We build hydraulic lifting tables and tilting frames. Each cylinder has a directional valve on a manifold, and loads now sag in neutral and run ahead when lowered. We need a sandwich valve block that fits under the directional valve and controls the load in both cylinder lines.

1. Both faces to ISO 4401-03 (NG6), clamped by the stack's M5 studs. P and T pass through. The directional valve vents A and B to tank in neutral.
2. Manifold stations are 50 mm apart. The block may add 50 mm to the stack and be 260 mm long, adjusters included.
3. Mass at most 1.2 kg; it is fitted at arm's length.
4. Working pressure 190 bar, flow 50 L/min each way.
5. A held load line may leak 0.5 mL/min at most.
6. The heaviest load makes 140 bar. Set to 182 bar, the valve must start to lower it with at most 20 bar in the opposite line, and an empty table with at most 80 bar, without jerking.
7. Each line adjustable from 80 to 200 bar, in the stack, with hand tools. An overload must open the valve at its setting. Set to 182 bar, it must close again before pressure falls to 140 bar.
8. With the pump dead, a fitter must be able to release a load down to 15 bar.
9. Mineral oil, -20 to 80 °C, damp workshops.
10. One million lifts.
11. 2,000 a year, at a making cost of about 130 euros.
12. We have turning, milling, grinding, deep-hole drilling, sheet-metal work, assembly and test benches. Suppliers offer castings, forgings, extrusions, mouldings, springs, heat treatment, plating and standard hydraulic parts.

The designer's answer:

**What has to hold the load**

A spool leaks, so the load must rest on a metal seat. A pilot-operated check valve would hold it, but once opened it opens wide, the load outruns the pump, pilot pressure collapses and the valve slams. I want a valve that throttles the return: a counterbalance valve in each line, opened by pressure in the opposite one.

I rate everything for 210 bar and 60 L/min, a tenth and a fifth above the brief. For that flow I want every main passage to have at least the area of a 6 mm bore, 28 mm².

The pilot ratio follows from the two lowering cases. Set to 182 bar, an empty table needs roughly 182 / ratio to start. At 2:1 that is 91 bar, too much. At 8:1 the heavy load would open at (182 - 140) / 8 = 5 bar, so a small pressure ripple would move it far. I choose 3:1: about 14 bar loaded and 61 bar empty.

**Fitting two valves into one station**

Each valve needs a cavity with a 22.6 mm mouth. Two side by side, with only 3 mm walls, take 2 × 22.6 + 3 × 3 = 54 mm, more than the 50 mm allowed in width or height. I put them end to end on one axis, in arms either side of the port block. The result is 235 mm over the screws.

The valves are steel cartridges, not bores cut straight into the block. Seats and sliding fits can then be hard, and each cartridge can be set on a bench and changed whole. Bought cartridges would save the ground parts, but I expect two of them to take over half of the 130 euros. I make one design, used twice. Its cavity borrows the thread and nose length of the common T-11A pattern, but the steps are mine, so other cartridges must not be assumed to fit.

The body has about 0.2 litre of metal left after drilling: 0.56 kg in aluminium, 1.5 kg in iron. Iron breaks the mass limit by itself, so it is 6061-T6. A die casting would need its tool paid off over 2,000 a year and might be porous at 210 bar. I mill from bar.

**Getting oil across the block**

P and T run straight through. The upper A and B ports each meet a 6.35 mm gallery leading to the cartridge's side, port 2. The lower ports meet a 7 mm drilling from its nose, port 1. A 2 mm slanted drilling starts at the rim of each upper port and meets a 2.5 mm run to port 3, the pilot of the opposite cartridge. Bought expander plugs close the drillings at the arm ends.

**One seat, two jobs**

A hollow piston carries the seat, and a poppet closes it from the load side. When raising, oil pushes the poppet off against a 7 N check spring: 7 / 40.7 mm² = 0.17 N/mm², 1.7 bar. After 1.6 mm a retainer on its stem meets the piston. The open ring is 28 mm² and the throat, 6.8 mm less a 3 mm stem, is 29 mm².

When load pressure rises, piston and poppet move out together by 0.7 mm until the stem meets the adjusting screw. That gap absorbs the length tolerances of five parts. From there pressure acts on the piston only between its 8.48 mm diameter and the 7.2 mm seat: 15.8 mm². The main spring gives 2.5 mm × 119 N/mm = 298 N; with 7 N of check spring and an estimated 27 N of seal drag, the piston lifts at 332 / 15.8 = 21 N/mm², 210 bar. The pilot acts on the step from 8.48 to 11.48 mm, 47 mm², which makes the ratio 2.98.

Drag decides where it closes again, so only one seal slides on the piston, a bought ring with a narrow PTFE cap. The pilot chamber is sealed by lapped fits, 0.02 mm on diameter. They leak an estimated 12 mL/min at 70 bar, but from the pilot line, not from the held load.

Sleeve, piston and poppet are free-cutting steel, to be case-hardened and ground (the model doesn't specify this yet): cheap to turn, hard where they seat and slide. The housing, screw, nut and retainer are 42CrMo4.

**Setting it, and letting a load down by hand**

A screw moving bodily outward would lengthen the valve and could be backed out under pressure. I keep the screw in place, with a collar inside the housing, and let a nut travel on its M6 thread. A hexagon in the housing stops the nut turning. One turn moves it 1 mm and changes the setting by 119 / 15.8 = 7.5 N/mm², or about 81 bar with the seal drag, which grows with pressure. Clockwise lowers the setting, which the fitting leaflet must say.

The nut travels 4.75 mm between a dowel pin and the collar. At the collar the main spring has 1.95 mm of slack, 1.25 mm more than the 0.7 mm gap, so only check spring and drag resist and the load is released at about 8 bar. Screw, nut, piston and poppet at ±0.1 mm each, and a spring ordered to ±0.5 mm in free length, can use up 0.9 mm of that; with 1 mm less travel only 0.25 mm would be spare, and a load might stay up. The spring cannot wander, because its spigots are 2.5 and 3 mm long and the bore leaves it only 0.25 mm all round.

At the highest setting and full stroke the spring is 22.7 mm long and solid at 18 mm. Its stress is about 970 N/mm² there and 780 at the 210 bar setting. For a million lifts I order shot-peened valve spring wire.

**Joining the stack**

The bolt holes in body and seal plate are 5.5 mm on the standard pattern, which leaves (5.5 - 5) / 2 = 0.25 mm around each M5 stud. Symmetric 7.7 mm holes would let the studs pass either way round, but each stud would sit 1.31 mm off its hole's centre, leaving 0.04 mm, which the manifold's own tolerances can use up. A stamped seal plate beneath holds the four O-rings. Counterbores in the body would also work and save a piece, but a scratched plate can be replaced. A pressed-in pin stops the block being fitted half a turn round.

**Order of assembly**

The poppet goes through the piston and takes check spring, retainer and snap ring. This set slides into the sleeve. The nut runs onto the screw, the dowel is pressed in, and the screw passes out through the housing from inside. The locknut, main spring and sleeve follow, and one turn of the sleeve winds in a retaining wire. Outer seals go on, the cartridge is set and locked, and then torqued into the plugged body. Seal plate, its O-rings and the pin ship loose.

**Check against the brief**

- Faces: met. Ports and bolt holes lie on the standard pattern, the holes clear the studs by 0.25 mm, and the pin settles the way round.
- Room: met. 235 of 260 mm long, 44.5 mm wide on stations 50 mm apart, and 44.5 of 50 mm high with the plate.
- Mass: met, about 0.94 of 1.2 kg.
- 190 bar: not shown. The parts are rated for 210 bar, but their strength is still to be worked out and proof-tested, at the 340 bar given below.
- 50 L/min: to be tested. The passages have the area, but I estimate some 30 bar of loss.
- Leakage: to be tested.
- Lowering: met by calculation, about 14 and 61 bar to start, where 20 and 80 are allowed. Full opening needs about 40 bar more (1.6 × 119 / 47). Smoothness is to be tested.
- Setting range: missed. By calculation it runs from about 8 to 290 bar, turned in the stack with a 4 mm key and a 14.3 mm spanner, and an overload opens the valve at its setting as long as the valve side is vented. But the top stop lies above the body's rating, and an overload at full flow climbs above that rating too. Before release the stop must become one that is set on the bench to end each cartridge's range at about 210 bar, as 0.1 mm is worth 8 bar.
- Reclosing: met by calculation at 85% of the setting, 155 bar against 140, with the estimated drag; drag is to be tested.
- Hand release: met by calculation, 8 bar against 15. The slack exceeds the gap by 1.25 mm, of which tolerances leave at least 0.35 mm. It is to be tested.
- Oil, temperature and damp: NBR seals suit the oil and range, and exposed steel is zinc plated; to be tested.
- A million lifts: to be tested.
- 130 euros: not costed. Bar stock, free-cutting steel and two identical cartridges serve it, but the whole valve must be costed at 2,000 a year before release.

Three weak spots remain. The spring chamber vents to port 2, so each bar of back pressure there raises the setting by about 4 bar. The buyer must still tell us the back pressure of his directional valve and tank line; if it keeps an overload from opening the valve at its setting, the chamber needs a separate vent. As a relief valve at full flow, pressure climbs far over the setting: full lift takes another 1.6 × 81 = 130 bar. Before release, body and cartridges must be worked out and proof-tested for 210 + 130 = 340 bar. And the dowel bears only some 5 Nm on the key, too little for the stop that protects the body; the anticlockwise stop, and the screw's neck and M6 thread that carry the key's torque to it, must be worked out for a fitter's full pull before release. None of the changes due before release is in the model yet: it still has the dowel as the anticlockwise stop with no bench-set limit, and its body, cartridges, screw neck and thread are not yet worked out for the higher loads.

design.py (build123d, millimetres) builds the pieces and their assembly, and ends with product, the parts list, where each made piece names the folder of its shop programs. Its other words: bodies: what moves as one, the first standing still; joins: how the copies of a body hold; joints: a tree, each at 0 in the pose drawn; flexible: thin and springy; stops: copies that meet at the end of a range; couples: gears, screws, belts and cables; springs: their two ends; order: each copy with the way it comes from, and how far; show: about six seconds of the product at work; beside: lies by the product; part_of: the larger machine; yearly: how many are made in a year; spec: the ratings, loads, sizes and flows of such a product.

FILE: design.py
"""Dual counterbalance sandwich valve, ISO 4401-03: 210 bar, 60 L/min, pilot ratio 3:1."""
from math import radians, tan

from build123d import *


# Mounting faces, ISO 4401-03, about the middle of the ports; P at the back, A at +x
PORT_D, PORT_AB, PORT_PT = 6.75, 8.75, 10.4
WORK_PORTS, THROUGH_PORTS = [(PORT_AB, 0), (-PORT_AB, 0)], [(0, PORT_PT), (0, -PORT_PT)]
STUDS = [(21.5, -15.5), (-19, -16.25), (-19, 16.25), (21.5, 15.5)]
BOLT_D = 5.5  # in body and seal plate: 0.25 all round the M5 studs
PIN_AT, PIN_HOLE_D, PIN_HOLE_DEEP = (-11.5, 16.25), 4, 4.5
NIB_HOLE_D, NIB_HOLE_DEEP = 3.3, 1.2
PIN_SEAT_D, PIN_D, PIN_KNURL_D, PIN_L = 3.1, 3, 3.25, 9

# Body
LENGTH, WIDTH, HEIGHT, CENTRE_L = 149.2, 44.45, 43.2, 57.15
ARM, ARM_R, ARM_CHAMFER = 41.3, 8, 0.5
END_X, AXIS_Z = LENGTH / 2, HEIGHT / 2
POINT, JIG_POINT = 140, 118  # point angles of carbide and jig drills
ARROW_X, ARROW_TAIL_X, ARROW_Z, ARROW_TIP_Z, BARB = -15.3, 7.5, 9.5, 3, (1.6, 4)  # shows the fitter which face goes on the seal plate
ARROW_W, ARROW_DEEP = 1, 0.4

# Cavity: thread and nose length of a T-11A, steps of its own. The locating shoulder is a cone, which also leads the land seal in;
# 47 Nm presses it with some 10 kN, 150 MPa on its 68 mm2. From here on, z runs outward from its middle and pairs are (from, to)
MOUTH_D, MOUTH_Z, SHOULDER_ANGLE = 22.6, 18, 60
LAND_D, LAND_Z = 20.5, -6.8
THREAD_D, THREAD_PITCH, TAPPED_Z = 20, 1.5, -18  # M20x1.5
CORE_D, CORE_Z = THREAD_D - THREAD_PITCH, -27
NOSE_D, NOSE_Z, FLOOR_Z = 17.5, -34.9, -36.5
UNDERCUTS = {"port 2": (18, (-4.6, 3.4), (-26.5, -19.5)), "port 3": (20, (-6.1, -5.4), (2.5, 5.5))}  # open the gallery and the pilot run
SHOULDER_X = END_X - MOUTH_Z

# Passages of the +x cartridge, with 3 of wall or more; those of the other are turned half round
VALVE_PORT_DEEP, LOAD_PORT_DEEP = 6.4, 23.5
VALVE_PORT_POINT, GALLERY_OVERRUN = 118, 0.9  # port and gallery run past each other, to meet with their full flow
LOAD_D, GALLERY_D, RUN_D, CROSS_D, PILOT_OVERRUN = 7, 6.35, 2.5, 2, 0.8
GALLERY = (END_X, 13.5, AXIS_Z + 13.8), (PORT_AB, 2, AXIS_Z + 14.7)  # upper port to port 2
PILOT_KNEE = (5.5, -4.1, AXIS_Z + 10.7)
PILOT_CROSS, SPOT_D, SPOT_DEEP = ((-10.3, 0, HEIGHT), PILOT_KNEE), 3.5, 3.5  # from the rim of the opposite upper port
PILOT_RUN = (END_X, -14.5, AXIS_Z + 14.9), PILOT_KNEE  # past port 3
PLUGS = {"Plug": (7, 7.5, GALLERY), "Pilot plug": (4, 4, PILOT_RUN)}  # expanders on a step in a reamed hole: diameter, length
PLUG_SINK, PLUG_BITE = 0.8, 0.05  # a ball is pressed into the ribbed sleeve and swells it into the wall

# Seals, NBR 90 Shore: bore and cord; grooves: root diameter, from, to
MOUTH_SEAL, MOUTH_GROOVE = (19, 1.8), (19.8, 12.8, 16.4)
LAND_SEAL, LAND_GROOVE = (17.17, 1.78), (17.7, -5.2, -1.6)
NOSE_SEAL, NOSE_GROOVE = (14, 1.78), (14.7, -33.4, -29.8)
SLEEVE_SEAL, SLEEVE_GROOVES = (13.5, 1), [(13.9, -11.5, -10.1), (13.9, 2.3, 3.7)]
PISTON_SEAL, PISTON_GROOVE = (9, 1), (10.7, -27.3, -25.9)  # in the sleeve, behind the cap; only the piston's nose ever enters it
CAP_W, CAP_LAND, CAP_CHAMFER = 1.3, 0.8, 0.1  # the PTFE ring that the piston slides in
SCREW_SEAL, SCREW_GROOVE = (7, 1.5), (7.2, 45, 47)
FACE_SEAL = (9.25, 1.78)
BACKUP_T, BACKUP_ARC = 1.2, 358  # split PTFE rings
SEAL_PLAY, GUIDE_PLAY, LAP_PLAY = 0.08, 0.05, 0.02  # off the shaft
RAMP_ANGLE = 40  # included, wherever an O-ring leaves a recess on its way in

# Housing
HEX_AF, HEX_D, HEX_Z, HEX_CLOCK = 22.2, 25, (21.8, 34), 18
SHANK, TUBE_D, TOP_Z = (21.8, MOUTH_Z - 0.4, HEX_Z[0]), 19, 48.7
SKIRT_D, SKIRT_Z, THREAD_Z = 18.1, -19.2, -15.5
THREAD_RELIEF = (18, -8, LAND_GROOVE[1] - 1)  # leaves a full collar behind the land's back-up ring
NECK, FEED_D, FEED_DEEP, FEED_RELIEF = (19.5, 3.3, 10.5), 1.2, 4.5, (16.1, -0.8, 1)  # port 3; its feeds slant down into the relief
SLEEVE_D, CHAMBER_D, CHAMBER_Z, SCREW_BORE = 15.5, 13.2, 44, 9.6
SCREW_LEAD_IN = 10.4  # for the screw's seal
KEY_AF, KEY_Z = 12.9, (35.6, 42)  # keeps the adjusting nut from turning; starts beyond the slack main spring
CHIP_GROOVE = (15.2, KEY_Z[1], CHAMBER_Z)  # the broach runs out here

# Retaining wire: its hook goes through the skirt's slot into a hole in the sleeve, and one turn of the sleeve winds it in, or out again
WIRE_D, WIRE_Z, WIRE_ARC, WIRE_ROOM, WIRE_TAIL = 0.9, -17.2, 320, 1, 3
HOOK_R, HOOK_L, HOOK_HOLE_D, HOOK_AT = 1.4, 0.6, 2.5, WIRE_ARC + 7
WIRE_GROOVE_OUT, WIRE_GROOVE_IN = [(SLEEVE_D + s * WIRE_ROOM, WIRE_Z - WIRE_ROOM / 2, WIRE_Z + WIRE_ROOM / 2) for s in (1, -1)]
SLOT_X = WIRE_GROOVE_IN[0] / 2  # the slot's floor is tangent to the sleeve's groove

# Sleeve, piston and poppet: the pilot acts on 47 mm2 between step and piston, the load on 15.8 between piston and seat: 3 to 1.
# Both lands of the pilot chamber are lapped fits without seals, and pass some 12 mL/min to port 2 at 70 bar
SEAT_D, PISTON_D, STEP_D = 7.2, 8.5, 11.5
SEAT_Z, SEAT_ANGLE, FACE_ANGLE, LIFT = -31, 60, 120, 1.6
FLOAT = 0.7  # poppet to screw: what is left of five lengths (housing, screw, sleeve, piston, poppet) of +-0.1 each
SLEEVE_TOP, STEP_Z, INLET_D, INLET_Z = 4.5, -5, 12.7, -28.2
WAIST, RECESS = (15.4, -28, -20.5), (11, -25.1, -15.5)
PILOT_RELIEF, PILOT_RECESS, SLEEVE_FEED_Z = (14.7, -5.4, 1.2), (12, -4.9, -3.4), -4.2
PORT_2_Z, SLEEVE_PORT_D, PISTON_PORT_D = -22.8, 4.5, 4
PISTON_STEP_Z, FLANGE_D, SPRING_Z, PISTON_TOP, PISTON_NECK = -4, 14.5, 5.8, 8.3, (7.8, -19.5, -12)
BALANCE_GROOVES = [(d - 0.5, z, z + 0.5) for d, z in ((PISTON_D, -10.5), (PISTON_D, -8.5), (STEP_D, -1.5), (STEP_D, 0.5))]
THROAT_D, THROAT_Z, GUIDE_D, POCKET_D, POCKET_Z = 6.8, -20.6, 4, 6.2, -13.6
VENT_D, VENT_Z = 1.2, -12.8  # spring chamber to port 2, by neck and recess over the whole stroke
HEAD_D, HEAD_Z, STEM_WAIST_D, STEM_TOP = 7.9, -33, 3, 14
RING_WIRE, RING_ARC, RING_Z, RING_GROOVE_D, RING_GROOVE_R = 0.8, 331, 12.6, 3.2, 0.5  # DIN 7993 A4
RETAINER_D, RETAINER_Z, RETAINER_FLATS = 7.5, (PISTON_TOP + LIFT, 13.1), (5.5, 1.5)
RETAINER_BORE, RING_POCKET_D = 4.05, 4.9  # the pocket hoops the ring in its groove

# Springs. The seat opens when the load beats 299 N of main spring (119 N/mm, after FLOAT), 7 N of check spring and 27 N of seal drag
# (4 N, and 0.05 of the pressure on the cap's land): 210 bar as set, reseat at 85%, 81 bar a turn, 290 bar at the anticlockwise stop.
# Fully clockwise the main spring has 1.95 of slack, 1.25 more than FLOAT, and the load is released at 8 bar; the body is rated for 210.
# Main spring: 780 MPa at full stroke as set, 970 at the stop, where it is 4.7 short of solid
MAIN_SPRING = dict(wire=3, outer=15, active_coils=4, free_length=27.8, fitted_length=26)
CHECK_SPRING = dict(wire=0.6, outer=5.8, active_coils=14, free_length=33.8, fitted_length=RETAINER_Z[0] - POCKET_Z)  # 1.7 bar

# Adjuster
SCREW_D, SCREW_PITCH, SCREW_TOP, SCREW_RELIEF = 9.525, 1.058, 61, (8, 47.7, 49.3)  # 3/8-24 UNF
SOCKET_AF, SOCKET_DEEP, SOCKET_PILOT, SOCKET_PILOT_DEEP = 4, 4.5, 4.1, 5.5
LEAD_D, LEAD_PITCH, TURNS_UP, TURNS_DOWN = 6, 1, 1, 3.75  # M6
NUT_AF, NUT_CORNERS, NUT_T, SPIGOT_D, SPIGOT_L = 12.7, 14.7, 7, 8.6, 3  # the piston has a spigot of the same diameter
NUT_Z = SPRING_Z + MAIN_SPRING["fitted_length"]
COLLAR_D, COLLAR_Z = 12, NUT_Z + NUT_T + TURNS_DOWN * LEAD_PITCH
STOP_D, STOP_L, STOP_LEAD = 2, 8, 0.35  # ISO 8734, across the screw: ends the nut's travel, and bears 5.6 kN, some 5 Nm on the key
STOP_HOLE_D = 1.98  # reamed under size; the main spring also cages the pin
STOP_Z = NUT_Z - SPIGOT_L - TURNS_UP * LEAD_PITCH - STOP_D / 2
LEAD_Z, LEAD_RELIEF = STOP_Z + STOP_D, (4.7, COLLAR_Z - 1.6, COLLAR_Z)
TIP_D, TIP_Z = 4.7, STEM_TOP + FLOAT  # the screw's own tip stops the poppet
LOCKNUT_AF, LOCKNUT_HEX, LOCKNUT_H, LOCKNUT_CROWN = 14.3, 5.2, 7.6, 13.8

# Seal plate
PLATE_T, PLATE_R, SEAL_HOLE_D, PLATE_PIN_D = 1.27, 2, 12.7, 3.3
NOTCH_D, NOTCH_AT, NIB_D, NIB_H = 4, (ARROW_X, -WIDTH / 2), 2.9, 0.75  # the notch lies under the body's arrow
KIT, LOOSE_SEAL_AT, LOOSE_PIN_AT = Pos(64, -49) * Rot(0, 0, -11), (98, -65), (101, -47)  # shipped loose, beside the block


def cone(d, angle=POINT):
    """Height of a cone of that diameter and included angle."""
    return d / 2 / tan(radians(angle / 2))


def shoulder(d):
    """The point of the locating shoulder at that diameter."""
    return d, cone(d - (MOUTH_D + LAND_D) / 2, SHOULDER_ANGLE)


def ramp(groove, way):
    """The slope from the housing's bore into the outer (1) or inner (-1) end of a groove."""
    d, z = groove[0], groove[2 if way > 0 else 1]
    return [(SLEEVE_D, z + way * cone(d - SLEEVE_D, RAMP_ANGLE)), (d, z)]


# Turned outlines: (diameter, z)
CAVITY = [(MOUTH_D + 1, MOUTH_Z), (MOUTH_D, MOUTH_Z - cone(1, 60)), shoulder(MOUTH_D), shoulder(LAND_D),
          (LAND_D, LAND_Z), (THREAD_D, LAND_Z), (THREAD_D, TAPPED_Z), (CORE_D, TAPPED_Z), (CORE_D, CORE_Z),
          (NOSE_D, CORE_Z - cone(CORE_D - NOSE_D, 60)), (NOSE_D, FLOOR_Z)]
MOUTH_FIT, LAND_FIT = MOUTH_D - SEAL_PLAY, LAND_D - SEAL_PLAY
HOUSING_INNER_END = [(SKIRT_D - 0.4, SKIRT_Z), (SKIRT_D, SKIRT_Z + 0.2), (SKIRT_D, THREAD_Z), (THREAD_D, THREAD_Z + 1),
                     (THREAD_D, THREAD_RELIEF[1] + 0.5), (LAND_FIT, THREAD_RELIEF[2] - 0.5), shoulder(LAND_FIT), shoulder(MOUTH_FIT)]
NECK_FLANK = [(MOUTH_FIT, NECK[1] - cone(MOUTH_FIT - NECK[0], 90)), NECK[:2]]
HEX_FLANK = [(HEX_D, HEX_Z[0] + 1.4), (SHANK[0], HEX_Z[0])]
HOUSING_MIDDLE = [*NECK_FLANK, NECK[::2], (MOUTH_FIT, NECK[2]), (MOUTH_FIT, SHANK[1]), SHANK[:2], *HEX_FLANK[::-1]]
HOUSING_OUTER_END = [(HEX_D, HEX_Z[1] - 0.7), (HEX_AF + 0.4, HEX_Z[1]), (TUBE_D, HEX_Z[1]), (TUBE_D, TOP_Z - 1.2), (TUBE_D - 2.4, TOP_Z)]
HOUSING_BORE = [(SLEEVE_D + 0.6, SKIRT_Z), (SLEEVE_D, SKIRT_Z + 0.6), (SLEEVE_D, KEY_Z[0]), (CHAMBER_D, KEY_Z[0] + 0.3)]
RAMPS = [ramp(WIRE_GROOVE_OUT, 1), ramp(FEED_RELIEF, -1), ramp(FEED_RELIEF, 1)]
SLEEVE = [(NOSE_D - 0.8, NOSE_Z), (NOSE_D - SEAL_PLAY, NOSE_Z + 0.6), (NOSE_D - SEAL_PLAY, SKIRT_Z), (SLEEVE_D - GUIDE_PLAY, SKIRT_Z),
          (SLEEVE_D - GUIDE_PLAY, SLEEVE_TOP - 0.2), (SLEEVE_D - 0.4, SLEEVE_TOP)]
SLEEVE_INLET = [(INLET_D + 0.4, NOSE_Z), (INLET_D, NOSE_Z + 0.2), (INLET_D, INLET_Z - 0.5), (INLET_D - 1, INLET_Z), (PISTON_D, INLET_Z)]
SLEEVE_BORE = [(PISTON_D, STEP_Z), (STEP_D, STEP_Z), (STEP_D, SLEEVE_TOP - 0.7), (STEP_D + 0.6, SLEEVE_TOP)]
PISTON = [(PISTON_D - 0.6, SEAT_Z), (PISTON_D - LAP_PLAY, SEAT_Z + 1), (PISTON_D - LAP_PLAY, PISTON_STEP_Z),
          (STEP_D - LAP_PLAY, PISTON_STEP_Z), (STEP_D - LAP_PLAY, SLEEVE_TOP), (FLANGE_D, SLEEVE_TOP)]
PISTON_SPIGOT = [(FLANGE_D, SPRING_Z), (SPIGOT_D, SPRING_Z), (SPIGOT_D, PISTON_TOP - 0.3), (SPIGOT_D - 0.6, PISTON_TOP)]
SEAT = [(SEAT_D, SEAT_Z), (THROAT_D, SEAT_Z + cone(SEAT_D - THROAT_D, SEAT_ANGLE))]
STEM_D = GUIDE_D - GUIDE_PLAY
POPPET_FACE = [(d, SEAT_Z + cone(SEAT_D - d, FACE_ANGLE)) for d in (HEAD_D, STEM_D)]
POPPET = [(HEAD_D - 1.2, HEAD_Z), (HEAD_D, HEAD_Z + 0.6), *POPPET_FACE, (STEM_D, STEM_TOP - 0.4), (STEM_D - 0.6, STEM_TOP)]
STEM_WAIST = (STEM_WAIST_D, POPPET_FACE[1][1], THROAT_Z)
RETAINER = [(RETAINER_D, RETAINER_Z[0]), (RETAINER_D, RETAINER_Z[1] - 0.3), (RETAINER_D - 0.6, RETAINER_Z[1])]
SCREW_INNER_END = [(TIP_D - 0.6, TIP_Z), (TIP_D, TIP_Z + 0.3), (TIP_D, LEAD_Z - 0.7), (LEAD_D, LEAD_Z), (LEAD_D, COLLAR_Z), (COLLAR_D, COLLAR_Z)]
SCREW_OUTER_END = [(COLLAR_D, CHAMBER_Z), (SCREW_D, CHAMBER_Z), (SCREW_D, SCREW_TOP - 0.8), (SCREW_D - 1.6, SCREW_TOP)]
NUT = [(SPIGOT_D, -SPIGOT_L), (SPIGOT_D, 0), (NUT_CORNERS, 0), (NUT_CORNERS, NUT_T - 0.3), (NUT_AF + 0.2, NUT_T)]
CAP = [(PISTON_D + 2 * CAP_CHAMFER, -CAP_W / 2), (PISTON_D - LAP_PLAY, -CAP_LAND / 2), (PISTON_D - LAP_PLAY, CAP_LAND / 2),
       (PISTON_D + 2 * CAP_CHAMFER, CAP_W / 2)]
PIN = [(PIN_D - 0.6, 0), (PIN_D, 0.5), (PIN_D, PIN_L / 2), (PIN_KNURL_D, PIN_L / 2 + 0.5), (PIN_KNURL_D, PIN_L - 0.6), (PIN_KNURL_D - 0.6, PIN_L)]


def section(outline):
    """Half section between a turned outline and the axis."""
    with BuildSketch(Plane.XZ) as half:
        Polygon((0, outline[0][1]), *[(d / 2, z) for d, z in outline], (0, outline[-1][1]), align=None)
    return half.sketch


def band(d, z0, z1, to_d=HEX_D):
    """Half section of a groove or ring between two diameters."""
    with BuildSketch(Plane.XZ) as half:
        with Locations(((d + to_d) / 4, (z0 + z1) / 2)):
            Rectangle(abs(to_d - d) / 2, z1 - z0)
    return half.sketch


def flats(d, af, z):
    """What two spanner flats take from a round, as a sketch at z."""
    with BuildSketch(Plane.XY.offset(z)) as sides:
        with GridLocations(0, af + d, 1, 2):
            Rectangle(d, d)
    return sides.sketch


def drill(d, deep, lead=0, point=POINT):
    """What a drill takes along -z, from lead above the origin."""
    with BuildPart() as hole:
        revolve(section([(0.01, -deep - cone(d, point)), (d, -deep), (d, lead)]), Axis.Z)
    return hole.part


def entry(start, end):
    """The place where a drilling starts; it runs along -z."""
    return Plane(start, z_dir=Vector(start) - Vector(end)).location


def radial(z, count):
    """Places for cross holes that run from the axis outward."""
    return [Rot(0, 0, k * 360 / count) * Pos(0, 0, z) * Rot(0, -90, 0) for k in range(count)]


SIDES = [Rot(0, 0, 0), Rot(0, 0, 180)]
CAVITIES = [side * Pos(SHOULDER_X, 0, AXIS_Z) * Rot(0, 90, 0) for side in SIDES]
PASSAGES = [(side * entry(*line), d, Line(*line).length + overrun) for side in SIDES  # place, diameter, depth
            for line, d, overrun in ((GALLERY, GALLERY_D, GALLERY_OVERRUN), (PILOT_RUN, RUN_D, PILOT_OVERRUN), (PILOT_CROSS, CROSS_D, PILOT_OVERRUN))]
SPOTTED = [side * entry(*PILOT_CROSS) for side in SIDES]
PLUGGED = [(f"{name}-{n}", side * entry(*line), d, length) for name, (d, length, line) in PLUGS.items() for n, side in enumerate(SIDES, 1)]
ARROW_TIP = (ARROW_X, ARROW_TIP_Z)
ARROW = [((ARROW_TAIL_X, ARROW_Z), (ARROW_X, ARROW_Z)), ((ARROW_X, ARROW_Z), ARROW_TIP),
         *[((ARROW_X + side * BARB[0], ARROW_TIP_Z + BARB[1]), ARROW_TIP) for side in (1, -1)]]
FEEDS = [side * Pos(Y=(MOUTH_FIT + NECK[0]) / 4, Z=(NECK_FLANK[0][1] + NECK[1]) / 2) * Rot(-45, 0, 0) for side in SIDES]  # square to the neck's flank
HOOK_HOLE = [Rot(0, 0, HOOK_AT) * place for place in radial(WIRE_Z, 1)]


def make_cavity():
    with BuildPart() as cavity:
        revolve(section(CAVITY), Axis.Z)
        for d, at, (z0, z1) in UNDERCUTS.values():
            with BuildSketch(Plane.XY.offset(z0)):
                SlotCenterPoint(Vector(at) / 2, at, d)
            extrude(amount=z1 - z0)
        add(drill(LOAD_D, SHOULDER_X - PORT_AB, FLOOR_Z))
    return cavity.part


def make_body():
    with BuildPart() as body:
        with BuildSketch(Plane.YZ):
            with Locations((0, AXIS_Z)):
                RectangleRounded(ARM, ARM, ARM_R)
        extrude(amount=END_X, both=True)
        chamfer(body.faces().filter_by(Axis.X).edges(), ARM_CHAMFER)
        with Locations((0, 0, AXIS_Z)):
            Box(CENTRE_L, WIDTH, HEIGHT)
        with Locations(*STUDS):
            Hole(BOLT_D / 2)
        with Locations(*THROUGH_PORTS):
            Hole(PORT_D / 2)
        for face, port_deep, point, pin_d in ((Pos(0, 0, HEIGHT), VALVE_PORT_DEEP, VALVE_PORT_POINT, PIN_HOLE_D),
                                              (Rot(180, 0, 0), LOAD_PORT_DEEP, POINT, PIN_SEAT_D)):
            with Locations(*[Pos(at) * face for at in WORK_PORTS]):
                add(drill(PORT_D, port_deep, point=point), mode=Mode.SUBTRACT)
            with Locations(Pos(PIN_AT) * face):
                add(drill(pin_d, PIN_HOLE_DEEP), mode=Mode.SUBTRACT)
            with Locations(face):
                add(drill(NIB_HOLE_D, NIB_HOLE_DEEP), mode=Mode.SUBTRACT)
        with Locations(*CAVITIES):
            add(make_cavity(), mode=Mode.SUBTRACT)
        for place, d, deep in PASSAGES:
            add(place * drill(d, deep, d, JIG_POINT), mode=Mode.SUBTRACT)
        with Locations(*SPOTTED):
            add(drill(SPOT_D, SPOT_DEEP, SPOT_D, JIG_POINT), mode=Mode.SUBTRACT)
        for _, place, d, length in PLUGGED:
            add(place * drill(d, PLUG_SINK + length, d, JIG_POINT), mode=Mode.SUBTRACT)
        with BuildSketch(Plane.XZ.offset(WIDTH / 2)):
            for start, end in ARROW:
                SlotCenterPoint((Vector(start) + Vector(end)) / 2, end, ARROW_W)
        extrude(amount=-ARROW_DEEP, mode=Mode.SUBTRACT)
    return body.part


def make_housing():
    with BuildPart() as housing:
        revolve(section(HOUSING_INNER_END + HOUSING_MIDDLE + HOUSING_OUTER_END), Axis.Z)
        with BuildSketch(Plane.XY.offset(HEX_Z[0])):
            Circle(HEX_D)
            RegularPolygon(HEX_AF / 2, 6, major_radius=False, mode=Mode.SUBTRACT)
        extrude(amount=HEX_Z[1] - HEX_Z[0], mode=Mode.SUBTRACT)
        for groove in THREAD_RELIEF, LAND_GROOVE, MOUTH_GROOVE:
            revolve(band(*groove), Axis.Z, mode=Mode.SUBTRACT)
        for outline in HOUSING_BORE + [(CHAMBER_D, CHAMBER_Z)], *RAMPS:
            revolve(section(outline), Axis.Z, mode=Mode.SUBTRACT)
        for groove in WIRE_GROOVE_OUT, FEED_RELIEF, CHIP_GROOVE:
            revolve(band(*groove, 0), Axis.Z, mode=Mode.SUBTRACT)
        Hole(SCREW_BORE / 2)
        revolve(section([(SCREW_LEAD_IN, CHAMBER_Z), (SCREW_BORE, CHAMBER_Z + cone(SCREW_LEAD_IN - SCREW_BORE, 60))]), Axis.Z, mode=Mode.SUBTRACT)
        with BuildSketch(Plane.XY.offset(KEY_Z[0])):
            RegularPolygon(KEY_AF / 2, 6, major_radius=False)
        extrude(amount=KEY_Z[1] - KEY_Z[0], mode=Mode.SUBTRACT)
        with Locations(*FEEDS):
            add(drill(FEED_D, FEED_DEEP, FEED_D, JIG_POINT), mode=Mode.SUBTRACT)
        with Locations((SLOT_X + SKIRT_D / 2, 0, WIRE_Z)):
            Box(SKIRT_D, SKIRT_D, WIRE_ROOM, mode=Mode.SUBTRACT)
    return housing.part


def make_sleeve():
    with BuildPart() as sleeve:
        revolve(section(SLEEVE), Axis.Z)
        for groove in NOSE_GROOVE, WAIST, WIRE_GROOVE_IN, PILOT_RELIEF, *SLEEVE_GROOVES:
            revolve(band(*groove), Axis.Z, mode=Mode.SUBTRACT)
        revolve(section(SLEEVE_INLET + SLEEVE_BORE), Axis.Z, mode=Mode.SUBTRACT)
        for groove in PISTON_GROOVE, RECESS, PILOT_RECESS:
            revolve(band(*groove, 0), Axis.Z, mode=Mode.SUBTRACT)
        for d, places in (SLEEVE_PORT_D, radial(PORT_2_Z, 4)), (FEED_D, radial(SLEEVE_FEED_Z, 2)), (HOOK_HOLE_D, HOOK_HOLE):
            with Locations(*places):
                add(drill(d, NOSE_D), mode=Mode.SUBTRACT)
    return sleeve.part


def make_piston():
    with BuildPart() as piston:
        revolve(section(PISTON + PISTON_SPIGOT), Axis.Z)
        for groove in PISTON_NECK, *BALANCE_GROOVES:
            revolve(band(*groove), Axis.Z, mode=Mode.SUBTRACT)
        revolve(section(SEAT + [(THROAT_D, THROAT_Z), (GUIDE_D, THROAT_Z + cone(THROAT_D - GUIDE_D))]), Axis.Z, mode=Mode.SUBTRACT)
        with Locations((0, 0, PISTON_TOP)):
            CounterBoreHole(GUIDE_D / 2, POCKET_D / 2, PISTON_TOP - POCKET_Z)
        for d, places in (PISTON_PORT_D, radial(PORT_2_Z, 4)), (VENT_D, radial(VENT_Z, 1)):
            with Locations(*places):
                add(drill(d, PISTON_D), mode=Mode.SUBTRACT)
    return piston.part


def make_poppet():
    with BuildPart() as poppet:
        revolve(section(POPPET), Axis.Z)
        revolve(band(*STEM_WAIST), Axis.Z, mode=Mode.SUBTRACT)
        with Locations((0, 0, RING_Z)):
            Torus(RING_GROOVE_D / 2 + RING_GROOVE_R, RING_GROOVE_R, mode=Mode.SUBTRACT)
    return poppet.part


def make_adjusting_screw():
    with BuildPart() as screw:
        revolve(section(SCREW_INNER_END + SCREW_OUTER_END), Axis.Z)
        for groove in LEAD_RELIEF, SCREW_GROOVE, SCREW_RELIEF:
            revolve(band(*groove), Axis.Z, mode=Mode.SUBTRACT)
        with Locations((0, 0, SCREW_TOP)):
            add(drill(SOCKET_PILOT, SOCKET_PILOT_DEEP), mode=Mode.SUBTRACT)
        with BuildSketch(Plane.XY.offset(SCREW_TOP)):
            RegularPolygon(SOCKET_AF / 2, 6, major_radius=False)
        extrude(amount=-SOCKET_DEEP, mode=Mode.SUBTRACT)
        with Locations(*radial(STOP_Z, 1)):
            Hole(STOP_HOLE_D / 2)
    return screw.part


def make_adjusting_nut():
    with BuildPart() as nut:
        revolve(section(NUT), Axis.Z)
        with BuildSketch():
            RegularPolygon(NUT_AF / 2, 6, major_radius=False)
        extrude(amount=NUT_T, both=True, mode=Mode.INTERSECT)
        Hole(LEAD_D / 2)
    return nut.part


def make_stop_pin():
    with BuildPart() as pin:
        revolve(section([(STOP_D - 2 * STOP_LEAD * tan(radians(15)), 0), (STOP_D, STOP_LEAD), (STOP_D, STOP_L)]), Axis.Z)
        fillet(pin.edges().filter_by(GeomType.CIRCLE).sort_by(Axis.Z)[-1], 0.08 * STOP_D)
    return pin.part


def make_spring_retainer():
    with BuildPart() as retainer:  # its flats keep the vent open when it lies on the piston
        revolve(section(RETAINER), Axis.Z)
        with Locations((0, 0, RETAINER_Z[1])):
            CounterBoreHole(RETAINER_BORE / 2, RING_POCKET_D / 2, RETAINER_Z[1] - RING_Z + RING_WIRE / 2)
        extrude(flats(RETAINER_D, RETAINER_FLATS[0], RETAINER_Z[0]), RETAINER_FLATS[1], mode=Mode.SUBTRACT)
    return retainer.part


def make_stem_ring():
    with BuildPart() as ring:
        Torus(GUIDE_D / 2, RING_WIRE / 2, major_angle=RING_ARC)
    return ring.part


def make_retaining_wire():
    with BuildPart() as wire:
        with BuildLine():
            tail = Line((SLEEVE_D / 2, -WIRE_TAIL), (SLEEVE_D / 2, 0))
            coil = CenterArc((0, 0), SLEEVE_D / 2, 0, WIRE_ARC)
            hook = JernArc(coil @ 1, coil % 1, HOOK_R, 90)
            PolarLine(hook @ 1, HOOK_L, direction=hook % 1)
        with BuildSketch(Plane(tail @ 0, z_dir=tail % 0)):
            Circle(WIRE_D / 2)
        sweep()
    return wire.part


def make_spring(wire, outer, fitted_length, **_):
    with BuildPart() as spring:
        revolve(band(outer, 0, fitted_length, outer - 2 * wire), Axis.Z)
    return spring.part


def make_seal_plate():
    with BuildPart() as plate:
        with BuildSketch():
            RectangleRounded(CENTRE_L, WIDTH, PLATE_R)
            for d, places in ((SEAL_HOLE_D, WORK_PORTS + THROUGH_PORTS), (BOLT_D, STUDS), (PLATE_PIN_D, [PIN_AT]),
                              (NOTCH_D, [NOTCH_AT])):
                with Locations(*places):
                    Circle(d / 2, mode=Mode.SUBTRACT)
        extrude(amount=PLATE_T)
        with Locations((0, 0, PLATE_T)):
            Cylinder(NIB_D / 2, 2 * NIB_H)
        Hole(NIB_D / 2, NIB_H)
    return plate.part


def make_locating_pin():
    with BuildPart() as pin:
        revolve(section(PIN), Axis.Z)
    return pin.part


def make_locknut():
    with BuildPart() as nut:
        revolve(section([(LOCKNUT_CROWN, 0), (LOCKNUT_AF + 2.2, 0.8), (LOCKNUT_AF + 2.2, LOCKNUT_HEX - 0.8),
                         (LOCKNUT_CROWN, LOCKNUT_HEX), (LOCKNUT_CROWN, LOCKNUT_H)]), Axis.Z)
        fillet(nut.edges().sort_by(Axis.Z)[-1], 1.8)
        with BuildSketch():
            RegularPolygon(LOCKNUT_AF / 2, 6, major_radius=False)
        extrude(amount=LOCKNUT_H, mode=Mode.INTERSECT)
        Hole(SCREW_D / 2)
    return nut.part


def make_backup(bore, outer):
    with BuildPart() as ring:
        revolve(band(bore, 0, BACKUP_T, outer), Axis.Z, BACKUP_ARC)
    return ring.part


def make_o_ring(bore, cord):
    with BuildPart() as ring:
        Torus((bore + cord) / 2, cord / 2)
    return ring.part


def make_piston_seal():
    with BuildPart() as seal:
        Cylinder(PISTON_SEAL[0] / 2 + CAP_CHAMFER, CAP_W)
        revolve(section(CAP), Axis.Z, mode=Mode.SUBTRACT)
        add(make_o_ring(*PISTON_SEAL))
    return seal.part


def make_plug(d, length):
    with BuildPart() as plug:  # as set; the ribs are left plain
        revolve(section([(d - 1, -length - cone(1, JIG_POINT)), (d, -length), (d + PLUG_BITE, 0.5 - length), (d + PLUG_BITE, 0)]), Axis.Z)
        Hole(d * 0.35, d / 2)
        with Locations((0, 0, -d / 2)):
            Sphere(d * 0.4)
    return plug.part


def middle(groove, shift=0):
    return (groove[1] + groove[2] + shift) / 2


def fitted(piece, *heights, clock=0):
    """Copies of a piece in both cartridges."""
    return [cavity * Pos(0, 0, z) * Rot(0, 0, way * clock) * piece for cavity, way in zip(CAVITIES, (1, -1)) for z in heights or [0]]


def made(name, finish, material="free-cutting steel 11SMnPb30", **more):
    return {name: {"folder": name.lower().replace(" ", "_"), "material": material, "finish": finish, **more}}


def thread(male, d, pitch, z0, z1, place=Pos()):
    return {"male": male, "d": d, "pitch": pitch, "from": (place * Pos(Z=z0)).position, "to": (place * Pos(Z=z1)).position}


ALLOY = "alloy steel 42CrMo4"  # as sold, about 30 HRC
O_RINGS = {"Mouth seal": MOUTH_SEAL, "Land seal": LAND_SEAL, "Nose seal": NOSE_SEAL, "Sleeve seal": SLEEVE_SEAL,
           "Screw seal": SCREW_SEAL, "Face seal": FACE_SEAL}
BACKUPS = {"Mouth backup": (MOUTH_GROOVE[0], MOUTH_D), "Land backup": (LAND_GROOVE[0], LAND_D), "Nose backup": (NOSE_GROOVE[0], NOSE_D)}
CARTRIDGES = [(1, "A", 1), (2, "B", -1)]  # copy number, line, way out along x


def on_axis(way, z):
    return [way * (SHOULDER_X + z), 0, AXIS_Z]


def joints(n, line, way):
    axis = {"at": on_axis(way, 0), "axis": [way, 0, 0]}
    return [{"name": f"set {line}", "type": "hinge", "on": "frame", "moves": f"screw {line}", **axis, "range": [-360 * TURNS_DOWN, 360 * TURNS_UP],
             "after": {f"lock {line}": 180}, "holds_by": [f"Locknut-{n}", f"Housing-{n}"]},
            {"name": f"lock {line}", "type": "screw", "on": f"screw {line}", "moves": f"locknut {line}", **axis, "pitch": SCREW_PITCH,
             "range": [0, 12 * 360], "comes_out": True},
            {"name": f"preload {line}", "type": "slide", "on": "frame", "moves": f"nut {line}", **axis,
             "range": [-TURNS_UP * LEAD_PITCH, TURNS_DOWN * LEAD_PITCH]},
            # Piston and poppet first move FLOAT together, up to the screw's tip; the joints give only the LIFT between them
            {"name": f"relief {line}", "type": "slide", "on": "frame", "moves": f"piston {line}", **axis, "range": [0, LIFT], "holds_by": "load"},
            {"name": f"check {line}", "type": "slide", "on": "frame", "moves": f"poppet {line}", **axis, "range": [-LIFT, 0], "holds_by": "load"}]


def stops(n, line, _):
    return [{"joint": f"{joint} {line}", "at": at, "between": [f"{a}-{n}", f"{b}-{n}"]} for joint, at, a, b in (
        ("preload", TURNS_DOWN * LEAD_PITCH, "Adjusting nut", "Adjusting screw"), ("preload", -TURNS_UP * LEAD_PITCH, "Adjusting nut", "Stop pin"),
        ("relief", 0, "Piston", "Sleeve"), ("relief", LIFT, "Piston", "Spring retainer"),
        ("check", 0, "Poppet", "Piston"), ("check", -LIFT, "Spring retainer", "Piston"))]


def cartridge_order(n, line, way):
    def put(name, side=0, travel=60, **more):
        names = [f"{name}-{2 * n - 1}", f"{name}-{2 * n}"] if name == "Sleeve seal" else [name if "@" in name else f"{name}-{n}"]
        return {"put": names, **({"from": [side * way, 0, 0], "travel": travel} if side else {}), **more}

    return [{"group": f"spool {line}", "steps": [put("Piston"), put("Poppet", -1), put("Check spring", 1), put("Spring retainer", 1),
                                                put("Stem ring", 1)]},  # with the retainer pressed down on the piston
            {"group": f"valve {line}", "steps": [put("Sleeve"), put("Piston seal", -1), put("Sleeve seal", 1),
                                                put("Nose backup", -1), put("Nose seal", -1), put(f"@spool {line}", 1)]},
            {"group": f"adjuster {line}", "steps": [put("Adjusting screw"), put("Screw seal", 1), put("Adjusting nut", -1),
                                                   {"put": [f"Stop pin-{n}"], "from": [0, 0, 1], "travel": 10}]},
            {"group": f"cartridge {line}", "steps": [
                put("Housing"), put(f"@adjuster {line}", -1, 90), put("Locknut", 1), put("Main spring", -1), put(f"@valve {line}", -1),
                put("Retaining wire", in_place="wound"),
                put("Mouth backup", -1), put("Mouth seal", -1), put("Land seal", -1), put("Land backup", -1)]},
            put(f"@cartridge {line}", 1)]


def flows(_, line, way):
    valve, load = [way * PORT_AB, 0, HEIGHT - 1], [way * PORT_AB, 0, 1]
    pilot = [-way * (SHOULDER_X + (STEP_Z + PISTON_STEP_Z) / 2), 0, AXIS_Z + (PISTON_D + STEP_D) / 4]  # under the step of the opposite piston
    oil = {"of": "hydraulic oil", "bar": 210}
    return [{**oil, "in": valve, "out": load, "open": {f"check {line}": -LIFT}, "shut": {f"check {line}": 0}, "bore": 6},
            {**oil, "in": load, "out": valve, "open": {f"relief {line}": LIFT}, "shut": {f"relief {line}": 0}, "bore": 6},
            {**oil, "in": [0, way * PORT_PT, 1], "out": [0, way * PORT_PT, HEIGHT - 1], "bore": 6},
            {**oil, "in": valve, "out": pilot}]


product = {
    "name": "Dual counterbalance sandwich valve, ISO 4401-03",
    "yearly": 2000,
    "part_of": "hydraulic valve stack",
    "pieces": {
        **made("Body", "aluminium", "aluminium 6061-T6", threads=[thread(False, THREAD_D, THREAD_PITCH, LAND_Z, TAPPED_Z, cavity) for cavity in CAVITIES]),
        **made("Housing", "zinc steel", ALLOY, threads=[thread(True, THREAD_D, THREAD_PITCH, THREAD_Z, THREAD_RELIEF[1])]),
        **made("Sleeve", "steel"), **made("Piston", "steel"), **made("Poppet", "steel"), **made("Spring retainer", "steel", ALLOY),
        **made("Adjusting screw", "zinc steel", ALLOY, threads=[thread(True, SCREW_D, SCREW_PITCH, SCREW_RELIEF[2], SCREW_TOP),
                                                                thread(True, LEAD_D, LEAD_PITCH, LEAD_Z, LEAD_RELIEF[1])]),
        **made("Adjusting nut", "steel", ALLOY, threads=[thread(False, LEAD_D, LEAD_PITCH, -SPIGOT_L, NUT_T)]),
        **made("Main spring", "steel", "spring steel"), **made("Check spring", "steel", "spring steel"),
        **made("Retaining wire", "steel", "spring steel"),
        **made("Seal plate", "zinc steel", "steel DC01"), **made("Locating pin", "zinc steel"),
        "Locknut": {"bought": "thin nylon-insert locknut 3/8-24 UNF", "material": "steel", "finish": "zinc steel", "grams": 5,
                    "threads": [thread(False, SCREW_D, SCREW_PITCH, 0, LOCKNUT_HEX)]},
        "Stop pin": {"bought": "hardened dowel pin 2 m6 x 8, steel, ISO 8734", "material": "hardened steel, 60 HRC", "finish": "ground steel", "grams": 0.2},
        "Stem ring": {"bought": "round wire snap ring DIN 7993 A4, on a shaft 4, wire 0.8", "material": "spring steel", "finish": "steel, oiled",
                      "grams": 0.05, "flexible": True},
        **{name: {"bought": f"ball expander sealing plug {d} x {length}, 350 bar in aluminium", "material": "steel", "finish": "zinc steel"}
           for name, (d, length, _) in PLUGS.items()},
        **{name: {"bought": f"ORING {bore}x{cord}", "material": "rubber NBR"} for name, (bore, cord) in O_RINGS.items()},
        "Piston seal": {"bought": f"low-friction rod seal for {PISTON_D}, 350 bar: NBR ring {PISTON_SEAL[0]} x {PISTON_SEAL[1]} with a PTFE cap of 0.25",
                        "material": "rubber NBR", "finish": "black rubber"},
        **{name: {"bought": f"split PTFE back-up ring {bore} x {outer} x {BACKUP_T}", "material": "PTFE", "finish": "white plastic", "flexible": True}
           for name, (bore, outer) in BACKUPS.items()}},
    "bodies": {"frame": ["Body-1"], **{f"{body} {line}": [f"{name}-{n}" for name in names] for n, line, _ in CARTRIDGES for body, names in (
        ("screw", ["Adjusting screw", "Stop pin", "Screw seal"]), ("locknut", ["Locknut"]), ("nut", ["Adjusting nut"]),
        ("piston", ["Piston"]), ("poppet", ["Poppet", "Spring retainer", "Stem ring"]))}},
    "joins": [*[[copy, "Body-1", "press"] for copy, *_ in PLUGGED], *[[f"Stop pin-{n}", f"Adjusting screw-{n}", "press"] for n in (1, 2)]],
    "joints": [joint for c in CARTRIDGES for joint in joints(*c)],
    "stops": [stop for c in CARTRIDGES for stop in stops(*c)],
    "couples": [{"follows": f"preload {line}", "drive": f"set {line}", "ratio": -LEAD_PITCH / 360,
                 "between": [f"Adjusting nut-{n}", f"Adjusting screw-{n}"]} for n, line, _ in CARTRIDGES],
    "springs": [{"copy": f"{name}-{n}", "from": [f"piston {line}", on_axis(way, z0)], "to": [f"{body} {line}", on_axis(way, z1)]}
                for n, line, way in CARTRIDGES
                for name, z0, body, z1 in (("Main spring", SPRING_Z, "nut", NUT_Z), ("Check spring", POCKET_Z, "poppet", RETAINER_Z[0]))],
    "order": [{"put": ["Body-1"]},
              *[{"put": [copy], "from": Plane(place).z_dir, "travel": 15} for copy, place, *_ in PLUGGED],
              *[step for c in CARTRIDGES for step in cartridge_order(*c)],
              {"put": ["Seal plate-1", "Locating pin-1"], "from": [0, 0, 1], "travel": 10},
              {"put": [f"Face seal-{n}" for n in (1, 2, 3, 4)], "from": [0, 0, 1], "travel": 10}],
    # As shipped. In the stack the pin is pressed into the body, and the plate with its rings is clamped under it
    "beside": ["Seal plate-1", "Locating pin-1", *[f"Face seal-{n}" for n in (1, 2, 3, 4)]],
    "show": [{"move": {"lock A": 540, "lock B": 540}, "seconds": 1}, {"move": {"set A": -540, "set B": -540}, "seconds": 1.2},
             {"move": {"set A": 0, "set B": 0}, "seconds": 1.2}, {"move": {"lock A": 0, "lock B": 0}, "seconds": 1},
             {"move": {"check A": -LIFT, "relief B": LIFT}, "seconds": 0.5}, {"move": {"check A": 0, "relief B": 0}, "seconds": 0.4},
             {"move": {"check B": -LIFT, "relief A": LIFT}, "seconds": 0.5}, {"move": {"check B": 0, "relief A": 0}, "seconds": 0.4}],
    "spec": {"size": [235, None, HEIGHT], "grams": 940,
             # The lower face is a valve face only together with the seal plate, which holds its O-rings
             "mates": [["Body-1", "NG6 subplate", [0, 0, HEIGHT], [0, 0, 1]], ["Body-1", "NG6 valve", [0, 0, 0], [0, 0, 1]]],
             "loads": [{"in": "Body-1", "bar": 210}, {"in": "Housing-1", "bar": 210},
                       {"on": "Adjusting screw-1", "newtons": 2100, "way": [1, 0, 0], "at": on_axis(1, TIP_Z)}],
             "work": [{"drive": "set A", "by": "hand", "out": "preload A", "travel": (TURNS_UP + TURNS_DOWN) * LEAD_PITCH, "newtons": 440}],
             "flows": [flow for c in CARTRIDGES for flow in flows(*c)]},
}

if __name__ == "__main__":
    seal = {name: make_o_ring(*size) for name, size in O_RINGS.items()}
    backup = {name: make_backup(*size) for name, size in BACKUPS.items()}
    assembly = Compound(children=[
        make_body(),  # Body-1
        *[place * Pos(0, 0, -PLUG_SINK) * make_plug(*size) for _, place, *size in PLUGGED[:2]],  # Plug
        *[place * Pos(0, 0, -PLUG_SINK) * make_plug(*size) for _, place, *size in PLUGGED[2:]],  # Pilot plug
        *fitted(make_housing(), clock=HEX_CLOCK),  # Housing
        *fitted(make_sleeve(), clock=HEX_CLOCK),  # Sleeve
        *fitted(make_retaining_wire(), WIRE_Z, clock=HEX_CLOCK),  # Retaining wire
        *fitted(make_piston()),  # Piston
        *fitted(make_poppet()),  # Poppet
        *fitted(make_spring(**CHECK_SPRING), POCKET_Z),  # Check spring
        *fitted(make_spring_retainer()),  # Spring retainer
        *fitted(make_stem_ring(), RING_Z),  # Stem ring
        *fitted(make_spring(**MAIN_SPRING), SPRING_Z),  # Main spring
        *fitted(make_adjusting_screw()),  # Adjusting screw
        *fitted(make_adjusting_nut(), NUT_Z, clock=HEX_CLOCK),  # Adjusting nut
        *fitted(Rot(0, -90, 0) * Pos(0, 0, -STOP_L / 2) * make_stop_pin(), STOP_Z),  # Stop pin
        *fitted(make_locknut(), TOP_Z),  # Locknut
        *fitted(seal["Mouth seal"], middle(MOUTH_GROOVE, -BACKUP_T)),  # Mouth seal
        *fitted(backup["Mouth backup"], MOUTH_GROOVE[2] - BACKUP_T),  # Mouth backup
        *fitted(seal["Land seal"], middle(LAND_GROOVE, BACKUP_T)),  # Land seal
        *fitted(backup["Land backup"], LAND_GROOVE[1]),  # Land backup
        *fitted(seal["Nose seal"], middle(NOSE_GROOVE, -BACKUP_T)),  # Nose seal
        *fitted(backup["Nose backup"], NOSE_GROOVE[2] - BACKUP_T),  # Nose backup
        *fitted(seal["Sleeve seal"], *map(middle, SLEEVE_GROOVES)),  # Sleeve seal
        *fitted(make_piston_seal(), middle(PISTON_GROOVE)),  # Piston seal
        *fitted(seal["Screw seal"], middle(SCREW_GROOVE)),  # Screw seal
        KIT * make_seal_plate(),  # Seal plate-1
        *[KIT * Pos(*at, FACE_SEAL[1] / 2) * seal["Face seal"] for at in WORK_PORTS + THROUGH_PORTS[:1]],  # Face seal
        Pos(*LOOSE_SEAL_AT, FACE_SEAL[1] / 2) * seal["Face seal"],  # Face seal-4
        Pos(*LOOSE_PIN_AT, PIN_KNURL_D / 2) * Rot(90, 0, 0) * make_locating_pin(),  # Locating pin-1
    ])
